**Kick-off: HDMI switcher box, four inputs to one output**

Many televisions have one free HDMI socket and an owner with three or four sources. We need a small box that stands on the shelf by the television and passes picture and sound from one chosen source to the display.

**Interfaces**
- Five type A cables. The plugs measure 13.9 × 4.45 mm, with handles up to 20 mm wide, and all are plugged in at once. The standard allows 44 N to push a plug in and 39 N to pull it out.
- A 5 V, 1 A adapter with a 3.5 × 1.35 mm plug, centre positive.
- A 38 kHz infrared remote, bought complete, to work from 5 m in front.

**Use**
- The source can also be chosen by finger at the box. From the sofa the user can see that the power is on and which source is live.
- Picture up to 3840 × 2160 at 30 Hz.
- The box stays put when worked by finger with no cables in.
- It survives a 100 N hand resting on its top and a 50 N thumb on any control.

**Limits**
- At most 160 × 70 × 30 mm, with everything that sticks out but without cables.
- At least 180 g, so that stiff cables do not drag it about.
- Living room, 0 to 40 °C. The outside stays under 60 °C.
- Radio emissions to EN 55032 class B.

**Making**
We need 50,000 a year. The maker is a press shop with an electronics assembly line. Its presses stop at 45 tonnes, and its toolroom can look after only one small mould.

---

**What the brief asks of the case**

Six cables meet a light box. Handles of 20 mm need a pitch above 20 mm, and I take 22 mm. Six places then take 132 mm, which fits the 160 mm limit in one row. Plug forces of 44 N and a 50 N thumb act 11 to 12 mm above the underside, so they must reach the case through the board's fixings. At 3840 × 2160 and 30 Hz the pixel clock is 297 MHz, and each lane carries 2.97 Gbit/s. That calls for short tracks and a shield.

| Choice | Taken | Rejected, and why |
|---|---|---|
| Cables | One row at the rear | Some sockets in the ends: their handles stick out sideways and take shelf width |
| Case | Folded steel | Moulded ABS: even at 160 × 70 × 30 mm with a 3 mm wall it weighs about 104 g, plus 45 g of contents. That misses 180 g, does not shield, and needs large moulds |
| Split | Cover: top, front, ends. Base: floor, rear | Front and rear both on the base: the finished board is 61.9 mm from socket mouths to button face, and the walls stand 57.2 mm apart, so it cannot be lowered in flat |
| Choosing | One button that steps through the inputs | Four buttons: four switches, caps and holes to save at most two presses |

**Two folded sheets that close on each other**

Both pieces are 0.91 mm galvanised steel, bent to a 0.75 mm inside radius. The case measures 140 × 59 × 22 mm. Its sheet weighs about 171 g; at 0.6 mm it would weigh 113 g, and the box about 158 g, under the limit.

The height follows from the rear wall. The power socket's hole ends 15.45 mm up. Above it come 1.4 mm of wall, a 0.35 mm gap and the cover's 4.8 mm lip, which makes 22 mm.

Cover and base have 0.35 mm between them for paint and bend scatter. At the four end tabs the play is 0.2 mm a side, because those faces are bare. The screws pull the ends shut there and earth the cover.

A tapped hole in flat sheet would hold only 0.91 / 0.5 = 1.8 pitches of M3. Each tab therefore has a collar extruded 1 mm inward, which gives 1.91 / 0.5 = 3.8 pitches. The 5 mm screws end 1 mm short of the board's edge.

A hand's 100 N, spread over the top, puts 25 N on each screw. The feet are 6 mm across and sit at x ±64, y ±22 mm, close to the tabs. If only a strip as wide as the 10 mm tab bends over the 4.9 mm to the foot's centre, the stress is 25 × 4.9 / 1.38 = 89 MPa. Such sheet typically yields above 200 MPa. A hand at one end could double this to 178 MPa, so that case needs a test. With 8 mm feet at x ±62 mm the same estimate gives 50 × 6.9 / 1.38 = 250 MPa, which is past that yield.

**Carrying plug forces past thin sheet**

The socket shells stand in their windows with 0.5 mm all round, so the rear wall takes no plug load. Four legs on each shell pass it to the board. Three of the five board screws sit midway between connectors, so every connector's centre is 11 mm sideways from a screw. Two more screws hold the front.

The standoffs bring the board's underside to 6 mm. Soldered leads hang 1.4 mm below it and stay 3.7 mm above the floor. If one standoff took the whole 50 N thumb push, its root would see 50 × 10.7 / 5.4 = 99 MPa, which steel bears. How well the clinch holds in thin sheet needs a test.

The socket mouths end 0.1 mm inside the rear face, so the wall takes only that much from a plug's reach.

**A button that spares its switch**

A right-angle 1.3 N switch on the main board avoids a second board. A thumb could crush its dome, so the cap has a sleeve that lands on the switch's face after the 0.25 mm stroke. The cap is pressed on until the sleeve touches with the dome down, which sets the stop to each switch. Only what the cap's crush ribs can grip reaches the dome, an estimated 25 N still to be tested. The rest enters the board through the switch's bracket legs, and a screw 5.7 mm from the nearer leg helps to lead it to the base.

The cap's flange reaches down to the level of the board's underside, so the board has a notch there, 14 × 2.2 mm.

**Lamps and remote through a steel front**

Four green lamps at 9.2 mm pitch show the input, and a fifth, clear one shows power. Their lenses stand 0.9 mm proud through 3.8 mm holes. The infrared receiver's 4 mm lens sits in a 5.5 mm hole, 0.2 mm behind the face.

**Pieces and processes at 50,000 a year**

| Piece | Material | Process | What it asks of the shape |
|---|---|---|---|
| Cover | Galvanised steel DX51D | Progressive die, powder coat outside | One thickness and radius, open corners, holes clear of bends |
| Base | The same | The same; collars extruded and tapped in the die; tabs and standoff seats masked | Reliefs beside tabs and lip, 6 mm webs between windows |
| Circuit board | FR4, 1.6 mm, four layers | Etched, drilled, reflowed | Surface parts on one side, an unbroken ground plane |
| Button cap | ABS | Injection moulded, the one small mould | Draft, a cored back, a hidden gate |

One metre of cut edge, more than either blank has, needs 1000 × 0.91 × 300 = 273 kN, or 28 tonnes, so the presses suffice.

Bought parts: HDMI and power sockets, switch, lamps in right-angle holders, receiver, clinch standoffs, M3 screws and self-adhesive feet with a friction of 1.2 or more.

**Putting it together**

1. Clinch the standoffs into the base.
2. Reflow the board with the HDMI sockets on it, then solder their legs, the power socket, switch, lamps and receiver. Press the cap on.
3. Lower the board 1.3 mm ahead of its place, where the sockets clear the rear wall by 0.5 mm. Slide it back and screw it down.
4. Lower the cover 5 mm ahead, which clears the button by 1.1 mm, and slide it back.
5. Drive the four case screws and stick on the feet.

**Check against the brief**

| Target | Verdict |
|---|---|
| Five type A plugs, 20 mm handles | Met: 14.0 × 4.55 mm openings at 22 mm |
| Plug forces, 44 N in and 39 N out | To be tested at the clinched standoffs |
| 5 V, 1 A adapter | To be tested: 2 W / 5 V = 0.4 A. The socket sits 1.4 mm behind the rear face, so the plug's reach must be tried |
| Remote from 5 m | To be tested |
| Choosing by finger, lamps seen from the sofa | Choosing isn't shown: the button and switch are drawn, but the circuit that steps through the inputs isn't, and has to be designed; the five lamps' brightness from the sofa is to be tested |
| 3840 × 2160 at 30 Hz | To be tested: the program leaves out the switch chip, which must carry 2.97 Gbit/s a lane |
| Stays put | To be tested: see below |
| 100 N on top | To be tested: 89 MPa by the strip estimate if spread evenly, up to 178 MPa with the hand at one end |
| 50 N thumb | To be tested: the ribs' grip decides the dome's share |
| 160 × 70 × 30 mm | Met: 142 × 62 × 24 mm over screw heads, button and feet |
| 180 g | Met: about 216 g |
| Outside under 60 °C | To be tested: 2 W / (10 W/m²K × 0.017 m²) = 12 K, so about 52 °C in a 40 °C room, without vents |
| EN 55032 class B | To be tested |
| 50,000 a year, 45 t, one small mould | Met: 50,000 / 250 working days = 200 boxes a day, from one progressive die for each sheet piece. Cutting takes 28 t, which leaves 17 t for bending and stripping. Only the 11.2 mm cap is moulded |

**Trade-offs I accept, and an adapter risk I don't**

- The button is 39 mm off centre, so a push tends to turn the box. At a friction of 1.2 it should hold about 1.7 N, against the switch's 1.3 N. A firmer switch would feel better but could move an unplugged box.
- With a 3 Gbit/s switch chip the picture rate has almost no reserve, and 60 Hz at this size in full colour is out of reach.
- The socket windows have no earthing fingers, and the rear seam is an open 0.35 mm gap. I accept this only until emissions are measured: if they exceed class B, the windows must get fingers that touch the shells, and the seam contacts that bridge it.
- The lamps have 0.4 mm of play a side and may look off centre in their holes.
- A 9 or 12 V adapter with the same plug also fits, and would probably destroy the 5 V electronics. Parts that fail this way can overheat, and protection from this is missed. The board must get an overvoltage cut-off behind the power socket that withstands such adapters; its trip voltage and its own voltage drop have to be worked out.
- The collars' walls are only 0.46 mm thick, so the driver's torque must be limited.

The model below has no cut-off. I won't release it for production until that is put right.

design.py (build123d, millimetres) builds the pieces and their assembly, and ends with product, the parts list, where each made piece names the folder of its shop programs. Its other words: bodies: what moves as one, the first standing still; joins: how the copies of a body hold; joints: a tree, each at 0 in the pose drawn; stops: copies that meet at the end of a range; order: each copy with the way it comes from, and how far; show: about six seconds of the product at work; yearly: how many are made in a year; spec: the ratings, loads, sizes and flows of such a product.

FILE: design.py
"""Four-input HDMI switcher: a folded steel case round one circuit board."""
from build123d import *


# Case. Heights count from its underside.
WIDTH, DEPTH, HEIGHT = 140, 59, 22
SHEET = 0.91  # 20 gauge, zinc-coated
BEND_R = 0.75
BEND_OUT = BEND_R + SHEET
CORNER_R = 0.45  # corners of the blanks
SEAM = 0.25  # between the cover's walls at its corners
PLAY = 0.35  # between cover and base, for two coats and the bends' scatter
COVER_LIP = 4.8  # the cover's rear lip, flush over the base's rear wall
COVER_WALL_W = WIDTH - 2 * (SHEET + SEAM)
SCREW_Y, SCREW_Z, SCREW_HOLE = 24.5, 6.5, 3.6  # the right end mirrors the left

# Front panel
LAMP_X, LAMP_PITCH, POWER_X, LAMP_HOLE = -16.5, 9.2, 22.5, 3.8
INPUT_XS = [LAMP_X + i * LAMP_PITCH for i in range(4)]
IR_X, IR_Z, IR_HOLE = -42.8, 13.4, 5.5
BUTTON_X, BUTTON_HOLE = 39, 9.6

# Base
BASE_W = WIDTH - 2 * (SHEET + PLAY)
BASE_FRONT = DEPTH / 2 - SHEET - PLAY
BASE_LIP_W, BASE_LIP_H = 100, 4.5
REAR_H = HEIGHT - COVER_LIP - PLAY
TAB_W, TAB_WALL_W, TAB_H = 10, 10.9, 11
TAB_PLAY = 0.2  # a side, between uncoated faces: the cover slips on, and the screws spring it shut
TAB_X = WIDTH / 2 - SHEET - TAB_PLAY
TAB_Y = DEPTH / 2 - BEND_OUT - TAB_W / 2
RELIEF_W, RELIEF_DEPTH = 1.5, 0.8
THREAD, THREAD_PITCH = 3, 0.5
COLLAR_H = 1  # extruded inward from each tab and tapped M3
FOOT_D, FOOT_TIP_D, FOOT_H, FOOT_X, FOOT_Y = 6, 5, 2, 64, 22  # close to the tabs, which carry the cover

# Rear panel: inputs 1 and 2, output, inputs 3 and 4, power
PORT_PITCH = 22
*HDMI_XS, JACK_X = [(i - 2.5) * PORT_PITCH for i in range(6)]
MOUTH_Y = DEPTH / 2 - 0.1
WINDOW_PLAY, JACK_HOLE = 0.5, 8.5

# Board and its standoffs
BOARD_W, BOARD_T, BOARD_R, BOARD_HOLE = 128, 1.6, 1, 3.2
BOARD_FRONT, BOARD_REAR = -27.8, DEPTH / 2 - SHEET - 0.5
NOTCH_W, NOTCH_DEPTH = 14, 2.2  # room for the cap's flange and its stroke
POST_X, POST_Y = 2 * PORT_PITCH, 14
POSTS = [(-POST_X, POST_Y), (0, POST_Y), (POST_X, POST_Y), (-POST_X, -POST_Y), (POST_X, -POST_Y)]
POST_D, POST_H, POST_HOLE, POST_BITE = 4.2, 6, 4.22, 0.09  # M3, of the thin-sheet pattern
BOARD_TOP = POST_H + BOARD_T
LEAD_L, LEAD_W, LEAD_PITCH, LEAD_HOLE = 3, 0.5, 2.54, 0.9  # leads end LEAD_L under the board's top

# HDMI type A receptacle: opening 14.0 x 4.55, 19 contacts, tails at 0.5 pitch
HDMI_W, HDMI_H, HDMI_SIDE, HDMI_FLOOR = 14, 4.55, 3.1, 10.6
HDMI_HALF = [(HDMI_FLOOR / 2, -HDMI_H / 2), (HDMI_W / 2, HDMI_H / 2 - HDMI_SIDE), (HDMI_W / 2, HDMI_H / 2)]
HDMI_CORNERS = HDMI_HALF + [(-x, y) for x, y in reversed(HDMI_HALF)]  # wide side up
HDMI_SHELL, HDMI_L, HDMI_DEEP, HDMI_AXIS = 0.5, 11.6, 7.5, 3.4
TONGUE_W, TONGUE_T, TONGUE_SETBACK, TONGUE_Z = 11.2, 1.3, 1, HDMI_AXIS + 0.2
FINGER_W, FINGER_L, FINGER_SLIT, FINGER_TIP, FINGER_BITE = 1.6, 4, 0.4, 2, 0.25
CONTACT_PITCH, CONTACT_W, CONTACT_T, TAIL_END = 0.5, 0.25, 0.15, 12.3
HDMI_LEGS = [(4.59, 1.7), (10.55, 2.7)]  # behind the mouth, length of the slot
HDMI_LEG_X, HDMI_SLOT_W = (HDMI_W + HDMI_SHELL) / 2, 0.9

# Barrel socket for a 3.5 x 1.35 plug, centre plus
DC_SOCKET_PIN = 1.3  # centre pin
DC_SOCKET_MOUTH = 3.9  # opening for the plug
DC_SOCKET_WIDE = 6.4  # body width
DC_SOCKET_HIGH = 6.5  # height of the front block
DC_SOCKET_BLOCK = 2.5  # length of the front block
DC_SOCKET_LEN = 11.5  # body length
DC_SOCKET_FRONT = 10.8  # from the origin to the front face
DC_SOCKET_AXIS = 3.6  # the plug's axis above the board
DC_SOCKET_DEEP = 8.5  # depth that the plug enters
DC_SOCKET_SLEEVE = 5  # from the origin forward to the sleeve's terminal
DC_SOCKET_SIDE = [3.3, 2.5]  # the switch's terminal: sideways, forward
DC_SOCKET_TAB = [1.6, 0.3, 3]  # terminals: width, thickness, length below the board's top
JACK_Y = BOARD_REAR - DC_SOCKET_FRONT
JACK_SLOT = (2, 0.8)
JACK_TABS = [(0, 0, 0), (0, DC_SOCKET_SLEEVE, 0), (-DC_SOCKET_SIDE[0], DC_SOCKET_SIDE[1], 90)]  # pin, sleeve, switch: x, y, angle

# 3 mm lamp in a right-angle holder
LAMP_D, LAMP_L, LAMP_RIM_D, LAMP_RIM_L, LAMP_BEND, LAMP_PROUD = 3, 5.3, 3.8, 1, 2.6, 0.9
LAMP_CUP_D, LAMP_CUP_L = 2.4, 4
HOLDER_W, HOLDER_H, HOLDER_L, HOLDER_FACE, LAMP_AXIS = 4.6, 7.3, 6.4, 5.1, 5.1
LAMP_Z = BOARD_TOP + LAMP_AXIS
LAMP_Y = -DEPTH / 2 - LAMP_PROUD + LAMP_L + LAMP_BEND

# Infrared receiver
IR_W, IR_T, IR_H, IR_LENS_D, IR_SETBACK, IR_SHOULDER = 5, 2.8, 7, 4, 0.2, 1.3
IR_Y = -DEPTH / 2 + IR_SETBACK + (IR_LENS_D + IR_T) / 2

# Right-angle 6 x 6 tactile switch
SWITCH_W, SWITCH_T, SWITCH_FACE, SWITCH_AXIS, SWITCH_TRAVEL = 6, 3.5, 2.6, 4, 0.25
STEM_D, STEM_REACH, STEM_SUNK = 3.5, 8.35, 0.8
SWITCH_PITCH, SWITCH_HOLE = 4.5, 1
BRACKET_T, BRACKET_PITCH, BRACKET_Y, BRACKET_HOLE = 0.4, 7, 2.5, 1.3
BUTTON_Z = BOARD_TOP + SWITCH_AXIS

# Button cap
CAP_D, CAP_PROUD, CAP_EDGE, DRAFT = 8.6, 3, 0.5, 1
CAP_L, CAP_FLANGE_D, CAP_FLANGE_T = 6.2, 11.2, 1.5  # the flange keeps it behind the panel, 0.8 clear
# The cap is pressed on until its sleeve meets the switch's face with the dome down. That sets the stop to each
# switch's own stroke; what a thumb gives beyond the ribs' grip goes into the switch's frame, not its dome
SLEEVE_D, SLEEVE_L = 6, 1.5
CAP_BORE, CAP_BORE_L, CAP_LEAD_IN = STEM_D + 0.2, 4.3, 1  # deeper than the stem reaches
RIBS, RIB_R, RIB_BITE, RIB_L = 3, 0.25, 0.15, 3  # crush ribs in the bore grip the stem
CAP_Y = -DEPTH / 2 - CAP_PROUD + CAP_L
SWITCH_Y = CAP_Y + SLEEVE_L + SWITCH_TRAVEL + SWITCH_FACE

# Screws: head diameter, head height, rounding of the head, length
CASE_SCREW = (5.5, 1, 0.5, 5)
BOARD_SCREW = (5.6, 2.4, 1.3, 6)  # ISO 7045

# Flanges: the way each faces (0 is the rear), its outer face from the middle, shift along the bend, length of the bend, width, height
COVER_FLANGES = [
    *[(angle, WIDTH / 2, 0, DEPTH - 2 * BEND_OUT, DEPTH, HEIGHT) for angle in (90, -90)],
    (180, DEPTH / 2, 0, WIDTH - 2 * BEND_OUT, COVER_WALL_W, HEIGHT),
    (0, DEPTH / 2, 0, WIDTH - 2 * BEND_OUT, COVER_WALL_W, COVER_LIP),
]
BASE_FLANGES = [
    *[(angle, TAB_X, shift, TAB_W, TAB_WALL_W, TAB_H) for angle in (90, -90) for shift in (-TAB_Y, TAB_Y)],
    (180, BASE_FRONT, 0, BASE_LIP_W, BASE_LIP_W, BASE_LIP_H),
    (0, DEPTH / 2, 0, 2 * (TAB_X - BEND_OUT), BASE_W, REAR_H),
]

ON_FLOOR = (Align.CENTER, Align.CENTER, Align.MIN)
HANGING = (Align.CENTER, Align.CENTER, Align.MAX)


def flange(angle, reach, shift, root, width, height):
    """A square bend and its wall, rising from a panel that lies on z = 0."""
    with BuildPart() as bent:
        with BuildSketch(Plane.YZ):
            with Locations((0, BEND_OUT)):
                Circle(BEND_OUT)
                Circle(BEND_R, mode=Mode.SUBTRACT)
            Rectangle(BEND_OUT, BEND_OUT, align=Align.MIN, mode=Mode.INTERSECT)
        extrude(amount=root / 2, both=True)
        with BuildSketch(Plane.XZ.offset(-BEND_OUT)) as wall:
            with Locations((0, BEND_OUT)):
                Rectangle(width, height - BEND_OUT, align=(Align.CENTER, Align.MIN))
            fillet(wall.vertices().group_by(Axis.Y)[-1], CORNER_R)
        extrude(amount=SHEET)
    return Rot(Z=angle) * Pos(shift, reach - BEND_OUT) * bent.part


def hdmi_outline(grow=0.0):
    """The type A opening about its middle, grown all round."""
    with BuildSketch() as outline:
        Polygon(*HDMI_CORNERS, align=None)
        if grow:
            offset(amount=grow)
    return outline.sketch


def screw_seats(reach):
    """The case screws' places on the two end faces at x = -reach and reach, z pointing out."""
    return [Location((side * reach, y, SCREW_Z), (0, side * 90, 0)) for side in (-1, 1) for y in (-SCREW_Y, SCREW_Y)]


FRONT_HOLES = [*[(x, LAMP_Z, LAMP_HOLE) for x in (*INPUT_XS, POWER_X)], (IR_X, IR_Z, IR_HOLE), (BUTTON_X, BUTTON_Z, BUTTON_HOLE)]


def make_cover():
    with BuildPart() as cover:
        with Locations(Location((0, 0, HEIGHT), (0, 180, 0))):
            Box(WIDTH - 2 * BEND_OUT, DEPTH - 2 * BEND_OUT, SHEET, align=ON_FLOOR)
            for sizes in COVER_FLANGES:
                add(flange(*sizes))
        with BuildSketch(Plane.XZ.offset(DEPTH / 2)):
            for x, z, d in FRONT_HOLES:
                with Locations((x, z)):
                    Circle(d / 2)
        extrude(amount=-SHEET, mode=Mode.SUBTRACT)
        with BuildSketch(Plane.YZ):
            with Locations((-SCREW_Y, SCREW_Z), (SCREW_Y, SCREW_Z)):
                Circle(SCREW_HOLE / 2)
        extrude(amount=WIDTH / 2, both=True, mode=Mode.SUBTRACT)
    return cover.part


def make_base():
    tab_root, lip_root = TAB_X - BEND_OUT, BASE_FRONT - BEND_OUT
    with BuildPart() as base:
        with BuildSketch():
            with Locations((0, -BASE_FRONT)):
                Rectangle(2 * tab_root, BASE_FRONT + DEPTH / 2 - BEND_OUT, align=(Align.CENTER, Align.MIN))
            Rectangle(BASE_W, 2 * TAB_Y - TAB_W)  # the floor reaches the cover between the tabs
            with Locations((0, -lip_root)):
                Rectangle(BASE_LIP_W, BEND_OUT, align=(Align.CENTER, Align.MAX), mode=Mode.SUBTRACT)
            relief_l = 2 * (BEND_OUT + RELIEF_DEPTH)
            with GridLocations(2 * TAB_X, 2 * TAB_Y - TAB_W - RELIEF_W, 2, 2):
                RectangleRounded(relief_l, RELIEF_W, CORNER_R, mode=Mode.SUBTRACT)
            with Locations(*[(side * (BASE_LIP_W + RELIEF_W) / 2, -BASE_FRONT) for side in (-1, 1)]):
                RectangleRounded(RELIEF_W, relief_l, CORNER_R, mode=Mode.SUBTRACT)
            with Locations(*POSTS):
                Circle(POST_HOLE / 2, mode=Mode.SUBTRACT)
        extrude(amount=SHEET)
        for sizes in BASE_FLANGES:
            add(flange(*sizes))
        with BuildSketch(Plane.XZ.offset(-DEPTH / 2)):
            with Locations(*[(x, BOARD_TOP + HDMI_AXIS) for x in HDMI_XS]):
                add(hdmi_outline(HDMI_SHELL + WINDOW_PLAY))
            with Locations((JACK_X, BOARD_TOP + DC_SOCKET_AXIS)):
                Circle(JACK_HOLE / 2)
        extrude(amount=SHEET, mode=Mode.SUBTRACT)
        with Locations(*screw_seats(TAB_X)):
            Cylinder((THREAD + SHEET) / 2, SHEET + COLLAR_H, align=HANGING)
            Hole(THREAD / 2, SHEET + COLLAR_H)
    return base.part


def board_outline():
    with BuildSketch() as outline:
        with Locations((0, BOARD_FRONT)):
            Rectangle(BOARD_W, BOARD_REAR - BOARD_FRONT, align=(Align.CENTER, Align.MIN))
        with Locations((BUTTON_X, BOARD_FRONT)):
            Rectangle(NOTCH_W, 2 * NOTCH_DEPTH, mode=Mode.SUBTRACT)
        fillet(outline.vertices(), BOARD_R)
    return outline.sketch


def make_board():
    with BuildPart() as board:
        with BuildSketch():
            add(board_outline())
            with Locations(*POSTS):
                Circle(BOARD_HOLE / 2, mode=Mode.SUBTRACT)
            for back, length in HDMI_LEGS:
                with Locations(*[(x, MOUTH_Y - back) for x in HDMI_XS]), GridLocations(2 * HDMI_LEG_X, 0, 2, 1):
                    SlotOverall(length, HDMI_SLOT_W, rotation=90, mode=Mode.SUBTRACT)
            with Locations(*[Location((JACK_X + x, JACK_Y + y), angle) for x, y, angle in JACK_TABS]):
                SlotOverall(*JACK_SLOT, mode=Mode.SUBTRACT)
            with Locations(*[(x, LAMP_Y) for x in (*INPUT_XS, POWER_X)]), GridLocations(LEAD_PITCH, 0, 2, 1):
                Circle(LEAD_HOLE / 2, mode=Mode.SUBTRACT)
            with Locations((IR_X, IR_Y)), GridLocations(LEAD_PITCH, 0, 3, 1):
                Circle(LEAD_HOLE / 2, mode=Mode.SUBTRACT)
            with Locations((BUTTON_X, SWITCH_Y)), GridLocations(SWITCH_PITCH, 0, 2, 1):
                Circle(SWITCH_HOLE / 2, mode=Mode.SUBTRACT)
            with Locations((BUTTON_X, SWITCH_Y + BRACKET_Y)), GridLocations(BRACKET_PITCH, 0, 2, 1):
                Circle(BRACKET_HOLE / 2, mode=Mode.SUBTRACT)
        extrude(amount=BOARD_T)
    return board.part


def make_cap():
    with BuildPart() as cap:
        with BuildSketch():
            Circle(CAP_FLANGE_D / 2)
        extrude(amount=CAP_FLANGE_T, taper=DRAFT)
        with BuildSketch(Plane.XY.offset(CAP_FLANGE_T)):
            Circle(CAP_D / 2)
        extrude(amount=CAP_L - CAP_FLANGE_T, taper=DRAFT)
        with BuildSketch():
            Circle(SLEEVE_D / 2)
        extrude(amount=-SLEEVE_L, taper=DRAFT)
        _, *steps, face = cap.edges().filter_by(GeomType.CIRCLE).group_by(Axis.Z)
        fillet([*face, *[step.sort_by(SortBy.RADIUS)[0] for step in steps]], CAP_EDGE)  # the face's edge, and the roots at both sides of the flange
        with BuildSketch() as bore:
            Circle(CAP_BORE / 2)
            with PolarLocations(STEM_D / 2 - RIB_BITE + RIB_R, RIBS, start_angle=90):
                Circle(RIB_R, mode=Mode.SUBTRACT)
            fillet(bore.vertices(), RIB_R / 2)
        extrude(amount=CAP_BORE_L, mode=Mode.SUBTRACT)
        with Locations((0, 0, CAP_BORE_L - RIB_L)):
            Cylinder(CAP_BORE / 2, CAP_L, align=HANGING, mode=Mode.SUBTRACT)
            Cone(CAP_BORE / 2, STEM_D / 2 - 2 * RIB_BITE, CAP_LEAD_IN, align=ON_FLOOR, mode=Mode.SUBTRACT)
    return cap.part


# Bought parts. Those on the board have its top at z = 0.
HDMI_MOUTH = Plane((0, 0, HDMI_AXIS), x_dir=(1, 0, 0), z_dir=(0, -1, 0))


def make_hdmi_shell():
    with BuildPart() as shell:
        with BuildSketch(HDMI_MOUTH):
            add(hdmi_outline(HDMI_SHELL))
            add(hdmi_outline(), mode=Mode.SUBTRACT)
        extrude(amount=HDMI_L)
        with BuildSketch(Plane.XY.offset(HDMI_AXIS)):  # two spring fingers, lanced from the top
            with Locations((0, -FINGER_TIP - FINGER_L)), GridLocations(HDMI_W / 2, 0, 2, 1):
                Rectangle(FINGER_W + 2 * FINGER_SLIT, FINGER_L + FINGER_SLIT, align=(Align.CENTER, Align.MIN))
                Rectangle(FINGER_W, FINGER_L, align=(Align.CENTER, Align.MIN), mode=Mode.SUBTRACT)
        extrude(amount=HDMI_H, mode=Mode.SUBTRACT)
        with Locations((0, -FINGER_TIP - HDMI_SHELL, HDMI_AXIS + HDMI_H / 2)), GridLocations(HDMI_W / 2, 0, 2, 1):
            Cylinder(FINGER_BITE, FINGER_W, rotation=(0, 90, 0))  # their tips press on the plug
        for back, length in HDMI_LEGS:
            with Locations((0, -back, HDMI_AXIS)), GridLocations(2 * HDMI_LEG_X, 0, 2, 1):
                Box(HDMI_SHELL, length - 0.6, HDMI_AXIS + LEAD_L, align=HANGING)
    return shell.part


def make_hdmi_contacts():
    """Odd contacts lie on the tongue, even ones under it; the tails drop to the board."""
    with BuildPart() as contacts:
        for i in range(19):
            z = TONGUE_Z + (-1) ** i * (TONGUE_T + CONTACT_T) / 2
            with Locations(((i - 9) * CONTACT_PITCH, 0)):
                with Locations((0, -2 * TONGUE_SETBACK, z)):
                    Box(CONTACT_W, HDMI_L - 2 * TONGUE_SETBACK, CONTACT_T, align=(Align.CENTER, Align.MAX, Align.CENTER))
                with Locations((0, -HDMI_L)):
                    Box(CONTACT_W, CONTACT_T, z + CONTACT_T / 2, align=(Align.CENTER, Align.MAX, Align.MIN))
                    Box(CONTACT_W, TAIL_END - HDMI_L, CONTACT_T, align=(Align.CENTER, Align.MAX, Align.MIN))
    return contacts.part


def make_hdmi_insulator():
    with BuildPart() as insulator:
        with BuildSketch(HDMI_MOUTH.offset(HDMI_DEEP)):
            add(hdmi_outline())
        extrude(amount=HDMI_L - HDMI_DEEP)
        with Locations((0, -TONGUE_SETBACK, TONGUE_Z)):
            Box(TONGUE_W, HDMI_DEEP, TONGUE_T, align=(Align.CENTER, Align.MAX, Align.CENTER))
        add(make_hdmi_contacts(), mode=Mode.SUBTRACT)
    return insulator.part


def make_dc_socket_body():
    back = DC_SOCKET_LEN - DC_SOCKET_FRONT
    with BuildPart() as body:
        with Locations((0, DC_SOCKET_BLOCK / 2 - DC_SOCKET_FRONT, DC_SOCKET_HIGH / 2)):
            Box(DC_SOCKET_WIDE, DC_SOCKET_BLOCK, DC_SOCKET_HIGH)
        with Locations((0, back, DC_SOCKET_AXIS / 2)):
            Box(DC_SOCKET_WIDE, DC_SOCKET_LEN - 1, DC_SOCKET_AXIS, align=(Align.CENTER, Align.MAX, Align.CENTER))
        with Locations(Location((0, back, DC_SOCKET_AXIS), (90, 0, 0))):
            Cylinder(0.9 * (DC_SOCKET_HIGH - DC_SOCKET_AXIS), DC_SOCKET_LEN - 1, align=(Align.CENTER, Align.CENTER, Align.MIN))  # round back
        with Locations(Location((0, -DC_SOCKET_FRONT, DC_SOCKET_AXIS), (90, 0, 0))):
            Cylinder(DC_SOCKET_MOUTH / 2, DC_SOCKET_DEEP, align=(Align.CENTER, Align.CENTER, Align.MAX), mode=Mode.SUBTRACT)
        side, ahead = DC_SOCKET_SIDE
        with Locations((side, -ahead, 0)):
            Box(2 * DC_SOCKET_TAB[1], DC_SOCKET_TAB[0], 2 * DC_SOCKET_TAB[2], mode=Mode.SUBTRACT)  # room for the switch's terminal
    return body.part


def make_dc_socket_metal():
    wide, thick, long = DC_SOCKET_TAB
    side, ahead = DC_SOCKET_SIDE
    with BuildPart() as metal:
        with Locations(Location((0, DC_SOCKET_DEEP - DC_SOCKET_FRONT, DC_SOCKET_AXIS), (90, 0, 0))):
            Cylinder(DC_SOCKET_PIN / 2, DC_SOCKET_DEEP - 1, align=(Align.CENTER, Align.CENTER, Align.MIN))
            fillet(metal.edges().group_by(Axis.Y)[0], 0.3 * DC_SOCKET_PIN)
        with Locations((0, 0, -long / 2), (0, -DC_SOCKET_SLEEVE, -long / 2)):
            Box(wide, thick, long)
        with Locations((side, -ahead, 0)):
            Box(thick, wide, 2 * long)
    return metal.part


LAMP_BACK = Location((0, -LAMP_BEND, LAMP_AXIS), (90, 0, 0))


def make_lamp_leads():
    with BuildPart() as leads:
        with Locations((0, 0, LAMP_AXIS + LEAD_W / 2)), GridLocations(LEAD_PITCH, 0, 2, 1):
            Box(LEAD_W, LAMP_BEND + LAMP_RIM_L / 2, LEAD_W, align=(Align.CENTER, Align.MAX, Align.MAX))
            Box(LEAD_W, LEAD_W, LAMP_AXIS + LEAD_W / 2 + LEAD_L, align=HANGING)
        with Locations(LAMP_BACK * Pos(Z=LAMP_RIM_L / 4)):  # the cathode carries the reflector
            Box(LEAD_PITCH / 2, LEAD_W, LEAD_W, align=(Align.MAX, Align.CENTER, Align.MIN))
            Cone(LAMP_CUP_D / 4, LAMP_CUP_D / 2, LAMP_CUP_L, align=ON_FLOOR)
    return leads.part


def make_lamp():
    with BuildPart() as lamp:
        with Locations(LAMP_BACK):
            Cylinder(LAMP_RIM_D / 2, LAMP_RIM_L, align=ON_FLOOR)
            Cylinder(LAMP_D / 2, LAMP_L - LAMP_D / 2, align=ON_FLOOR)
            with Locations((0, 0, LAMP_L - LAMP_D / 2)):
                Sphere(LAMP_D / 2, arc_size1=0, align=ON_FLOOR)
        add(make_lamp_leads(), mode=Mode.SUBTRACT)
    return lamp.part

def make_lamp_holder():
    with BuildPart() as holder:
        with Locations((0, -HOLDER_FACE)):
            Box(HOLDER_W, HOLDER_L, HOLDER_H, align=(Align.CENTER, Align.MIN, Align.MIN))
        add([make_lamp(), make_lamp_leads()], mode=Mode.SUBTRACT)
    return holder.part

def make_receiver():
    axis = IR_Z - BOARD_TOP
    with BuildPart() as receiver:
        with Locations((0, 0, axis + IR_W / 2)):
            Box(IR_W, IR_T, IR_H, align=HANGING)
        with Locations(Location((0, -IR_T / 2, axis), (90, 0, 0))):
            Sphere(IR_LENS_D / 2, arc_size1=0, align=ON_FLOOR)
        with Locations((0, 0, axis)), GridLocations(LEAD_PITCH, 0, 3, 1):
            Box(LEAD_W, LEAD_W, axis + LEAD_L, align=HANGING)
            Box(IR_SHOULDER, LEAD_W, axis, align=HANGING)  # shoulders stand on the board and set the height
    return receiver.part


SWITCH_FRONT = Location((0, -SWITCH_FACE, SWITCH_AXIS), (90, 0, 0))


def make_switch_body():
    with BuildPart() as body:
        with Locations((0, -SWITCH_FACE)):  # bracket
            Box(BRACKET_PITCH + BRACKET_T, SWITCH_FACE + BRACKET_Y + 1, SWITCH_AXIS + SWITCH_W / 2, align=(Align.CENTER, Align.MIN, Align.MIN))
        with Locations((0, SWITCH_T - SWITCH_FACE)):
            Box(BRACKET_PITCH - BRACKET_T, SWITCH_W, 2 * SWITCH_W, align=(Align.CENTER, Align.MIN, Align.MIN), mode=Mode.SUBTRACT)
        with Locations(SWITCH_FRONT):
            Hole(STEM_D / 2 + 0.1, STEM_SUNK + SWITCH_TRAVEL)
        with GridLocations(SWITCH_PITCH, 0, 2, 1):
            Box(0.7, 0.3, LEAD_L, align=HANGING)
        with Locations((0, BRACKET_Y)), GridLocations(BRACKET_PITCH, 0, 2, 1):
            Box(BRACKET_T, 1, LEAD_L, align=HANGING)
    return body.part


def make_switch_stem():
    with BuildPart() as stem:
        with Locations(SWITCH_FRONT * Pos(Z=-STEM_SUNK)):
            Cylinder(STEM_D / 2, STEM_REACH - SWITCH_FACE + STEM_SUNK, align=ON_FLOOR)
        chamfer(stem.edges().group_by(Axis.Y)[0], 0.15)
    return stem.part


def make_standoff():
    with BuildPart() as standoff:
        Cylinder((POST_HOLE + POST_BITE) / 2, SHEET, align=ON_FLOOR)  # the hexagonal head sinks flush into the floor; only a bite is drawn
        Cylinder(POST_D / 2, POST_H, align=ON_FLOOR)
        Hole(THREAD / 2)
    return standoff.part


def make_screw(head_d, head_h, rounding, length):
    with BuildPart() as screw:
        Cylinder(head_d / 2, head_h, align=ON_FLOOR)
        fillet(screw.edges().group_by(Axis.Z)[-1], rounding)
        Cylinder(THREAD / 2, length, align=HANGING)
        chamfer(screw.edges().group_by(Axis.Z)[0], 0.3)
        for plane in (Plane.XZ, Plane.YZ):  # cross recess
            with BuildSketch(plane):
                Polygon((-1.6, head_h), (-0.5, head_h - 1.6), (0.5, head_h - 1.6), (1.6, head_h), align=None)
            extrude(amount=0.35, both=True, mode=Mode.SUBTRACT)
    return screw.part


def make_foot():
    with BuildPart() as foot:
        Cone(FOOT_TIP_D / 2, FOOT_D / 2, FOOT_H, align=HANGING)
    return foot.part


if __name__ == "__main__":
    case = Pos(Z=FOOT_H)
    top = case * Pos(Z=BOARD_TOP)
    ports = [top * Pos(x, MOUTH_Y) for x in HDMI_XS]
    jack = top * Location((JACK_X, JACK_Y), 180)
    shell, insulator, contacts = make_hdmi_shell(), make_hdmi_insulator(), make_hdmi_contacts()
    lamp, leads, holder = make_lamp(), make_lamp_leads(), make_lamp_holder()
    standoff, foot = make_standoff(), make_foot()
    case_screw, board_screw = make_screw(*CASE_SCREW), make_screw(*BOARD_SCREW)
    assembly = Compound(children=[
        case * make_base(),  # Base-1
        case * make_cover(),  # Cover-1
        case * Pos(Z=POST_H) * make_board(),  # Circuit board-1
        case * Location((BUTTON_X, CAP_Y, BUTTON_Z), (90, 0, 0)) * make_cap(),  # Button cap-1
        top * Pos(BUTTON_X, SWITCH_Y) * make_switch_body(),  # Switch body-1
        top * Pos(BUTTON_X, SWITCH_Y) * make_switch_stem(),  # Switch stem-1
        *[top * Pos(x, LAMP_Y) * lamp for x in INPUT_XS],  # Input LED
        *[top * Pos(x, LAMP_Y) * leads for x in INPUT_XS],  # Input LED leads
        *[top * Pos(x, LAMP_Y) * holder for x in INPUT_XS],  # Input LED holder
        top * Pos(POWER_X, LAMP_Y) * lamp,  # Power LED-1
        top * Pos(POWER_X, LAMP_Y) * leads,  # Power LED leads-1
        top * Pos(POWER_X, LAMP_Y) * holder,  # Power LED holder-1
        top * Pos(IR_X, IR_Y) * make_receiver(),  # IR receiver-1
        *[port * shell for port in ports],  # HDMI shell
        *[port * insulator for port in ports],  # HDMI insulator
        *[port * contacts for port in ports],  # HDMI contacts
        jack * make_dc_socket_body(),  # Power socket body-1
        jack * make_dc_socket_metal(),  # Power socket contacts-1
        *[case * Pos(x, y) * standoff for x, y in POSTS],  # Standoff
        *[top * Pos(x, y) * board_screw for x, y in POSTS],  # Board screw
        *[case * seat * case_screw for seat in screw_seats(WIDTH / 2)],  # Case screw
        *[case * place * foot for place in GridLocations(2 * FOOT_X, 2 * FOOT_Y, 2, 2)],  # Foot
    ])


def copies(name, count):
    return [f"{name}-{i + 1}" for i in range(count)]


HDMI = "HDMI type A socket, right-angle, 19 contacts, four shell legs"
JACK = "DC barrel socket 3.5 x 1.35, for boards, 12 V 1 A"
SWITCH = "tactile switch 6 x 6, right-angle, through-hole, 1.3 N"
GREEN_LED = "LED 3 mm green, 20 mA, in a right-angle holder"
CLEAR_LED = "LED 3 mm red, clear lens, 20 mA, in a right-angle holder"
SOCKETS = [[f"HDMI {part}-{i + 1}" for part in ("shell", "insulator", "contacts")] for i in range(len(HDMI_XS))]
LAMPS = [[f"{kind} LED{part}-{i + 1}" for part in ("", " leads", " holder")] for kind, count in (("Input", 4), ("Power", 1)) for i in range(count)]
SOLDERED = [*[leads for _, leads, _ in LAMPS], "IR receiver-1", "Switch body-1", "Power socket contacts-1", *copies("HDMI shell", 5), *copies("HDMI contacts", 5)]
UP, DOWN, FRONT = [0, 0, 1], [0, 0, -1], [0, -1, 0]

product = {
    "name": "HDMI switcher, 4 inputs to 1 output",
    "yearly": 50000,
    "pieces": {
        "Cover": {"folder": "cover", "material": "galvanised steel DX51D", "finish": "#2b292c paint"},  # powder coat on the outside, like the base
        "Base": {"folder": "base", "material": "galvanised steel DX51D", "finish": "#2b292c paint"},
        "Circuit board": {"folder": "board", "material": "FR4", "finish": "green plastic"},  # solder mask
        "Button cap": {"folder": "cap", "material": "ABS", "finish": "black plastic"},
        "Switch body": {"bought": SWITCH, "material": "steel", "finish": "nickel", "grams": 0.5},  # a nylon housing in a steel bracket
        "Switch stem": {"bought": SWITCH, "material": "pom", "finish": "black plastic", "grams": 0.08},
        "Input LED": {"bought": GREEN_LED, "material": "epoxy", "finish": "#3c9a5c plastic", "grams": 0.06},
        "Input LED leads": {"bought": GREEN_LED, "material": "steel, tinned", "finish": "tin", "grams": 0.06},
        "Input LED holder": {"bought": GREEN_LED, "material": "pa6", "finish": "black plastic", "grams": 0.2},
        "Power LED": {"bought": CLEAR_LED, "material": "epoxy", "finish": "clear", "grams": 0.06},
        "Power LED leads": {"bought": CLEAR_LED, "material": "steel, tinned", "finish": "tin", "grams": 0.06},
        "Power LED holder": {"bought": CLEAR_LED, "material": "pa6", "finish": "black plastic", "grams": 0.2},
        "IR receiver": {"bought": "infrared receiver module 38 kHz, 2.5 to 5.5 V, stand-off leads", "material": "epoxy", "finish": "black plastic", "grams": 0.3},  # its leads are tinned metal
        "HDMI shell": {"bought": HDMI, "material": "brass, nickel-plated", "finish": "nickel", "grams": 1.8},
        "HDMI insulator": {"bought": HDMI, "material": "pbt", "finish": "black plastic", "grams": 0.5},
        "HDMI contacts": {"bought": HDMI, "material": "phosphor bronze", "finish": "gold", "grams": 0.1},
        "Power socket body": {"bought": JACK, "material": "pbt", "finish": "black plastic", "grams": 0.5},
        "Power socket contacts": {"bought": JACK, "material": "brass, nickel-plated", "finish": "nickel", "grams": 0.15},
        "Standoff": {"bought": f"self-clinching standoff M3 x {POST_H} for thin sheet, through thread", "material": "zinc steel", "finish": "zinc steel", "grams": 0.4,
                     "threads": [{"male": False, "d": THREAD, "pitch": THREAD_PITCH, "from": [0, 0, POST_H], "to": [0, 0, 0]}]},
        "Board screw": {"bought": f"ISO7045 M3x{BOARD_SCREW[3]}"},
        "Case screw": {"bought": f"wafer-head screw M3x{CASE_SCREW[3]}, cross recess", "material": "steel", "finish": "blackened steel", "grams": 0.4,
                       "threads": [{"male": True, "d": THREAD, "pitch": THREAD_PITCH, "from": [0, 0, 0], "to": [0, 0, -CASE_SCREW[3]]}]},
        "Foot": {"bought": f"self-adhesive non-slip foot {FOOT_D} x {FOOT_H}, friction 1.2 or more", "material": "polyurethane rubber", "finish": "black rubber", "grams": 0.06},
    },
    "bodies": {"case": ["Base-1"], "button": ["Switch stem-1", "Button cap-1"]},
    "joins": [
        *[[post, "Base-1", "press"] for post in copies("Standoff", len(POSTS))],  # clinched: the sheet flows into a groove under the head
        *[[part, "Circuit board-1", "solder"] for part in SOLDERED],
        *[[foot, "Base-1", "glue"] for foot in copies("Foot", 4)],  # their own adhesive
        ["Switch stem-1", "Button cap-1", "press"],  # on the crush ribs
    ],
    "joints": [{"name": "select", "type": "slide", "on": "case", "moves": "button", "at": [BUTTON_X, CAP_Y, FOOT_H + BUTTON_Z],
                "axis": [0, 1, 0], "range": [0, SWITCH_TRAVEL]}],  # the switch's dome returns it
    "stops": [{"joint": "select", "at": SWITCH_TRAVEL, "between": ["Button cap-1", "Switch body-1"]}],
    "order": [
        {"put": ["Base-1"]},
        {"put": copies("Standoff", len(POSTS)), "from": DOWN, "travel": 10},
        {"group": "board", "steps": [
            {"put": ["Circuit board-1"]},
            *[{"put": socket, "from": UP, "travel": 10} for socket in SOCKETS],
            {"put": ["Power socket body-1", "Power socket contacts-1"], "from": UP, "travel": 12},
            {"put": ["Switch body-1", "Switch stem-1"], "from": UP, "travel": 12},
            *[{"put": lamp, "from": UP, "travel": 12} for lamp in LAMPS],
            {"put": ["IR receiver-1"], "from": UP, "travel": 12},
            {"put": ["Button cap-1"], "from": FRONT, "travel": 8},
        ]},
        {"put": ["@board"], "path": [[0, -1.3, 0], [0, 0, 25]]},
        {"put": copies("Board screw", len(POSTS)), "from": UP, "travel": 20},
        {"put": ["Cover-1"], "path": [[0, -5, 0], [0, 0, 25]]},
        {"put": ["Case screw-1", "Case screw-2"], "from": [-1, 0, 0], "travel": 10},
        {"put": ["Case screw-3", "Case screw-4"], "from": [1, 0, 0], "travel": 10},
        {"put": copies("Foot", 4), "from": DOWN, "travel": 5},
    ],
    "show": [
        {"light": True, "seconds": 1.2},
        *[{"move": {"select": depth}, "seconds": 0.6} for _ in range(4) for depth in (SWITCH_TRAVEL, 0)],
    ],
    "spec": {
        "size": [WIDTH + 2 * CASE_SCREW[1], DEPTH + CAP_PROUD, HEIGHT + FOOT_H],
        "volts": 5,
        "watts": 2,
        "loads": [
            {"on": "HDMI shell-3", "newtons": 44, "way": FRONT},  # a plug going in
            {"on": "HDMI shell-1", "newtons": 39, "way": [0, 1, 0]},  # and coming out
            {"on": "Cover-1", "newtons": 100, "way": DOWN},  # a hand that holds the box down
            {"joint": "select", "newtons": 50},  # a thumb's full push
        ],
    },
}
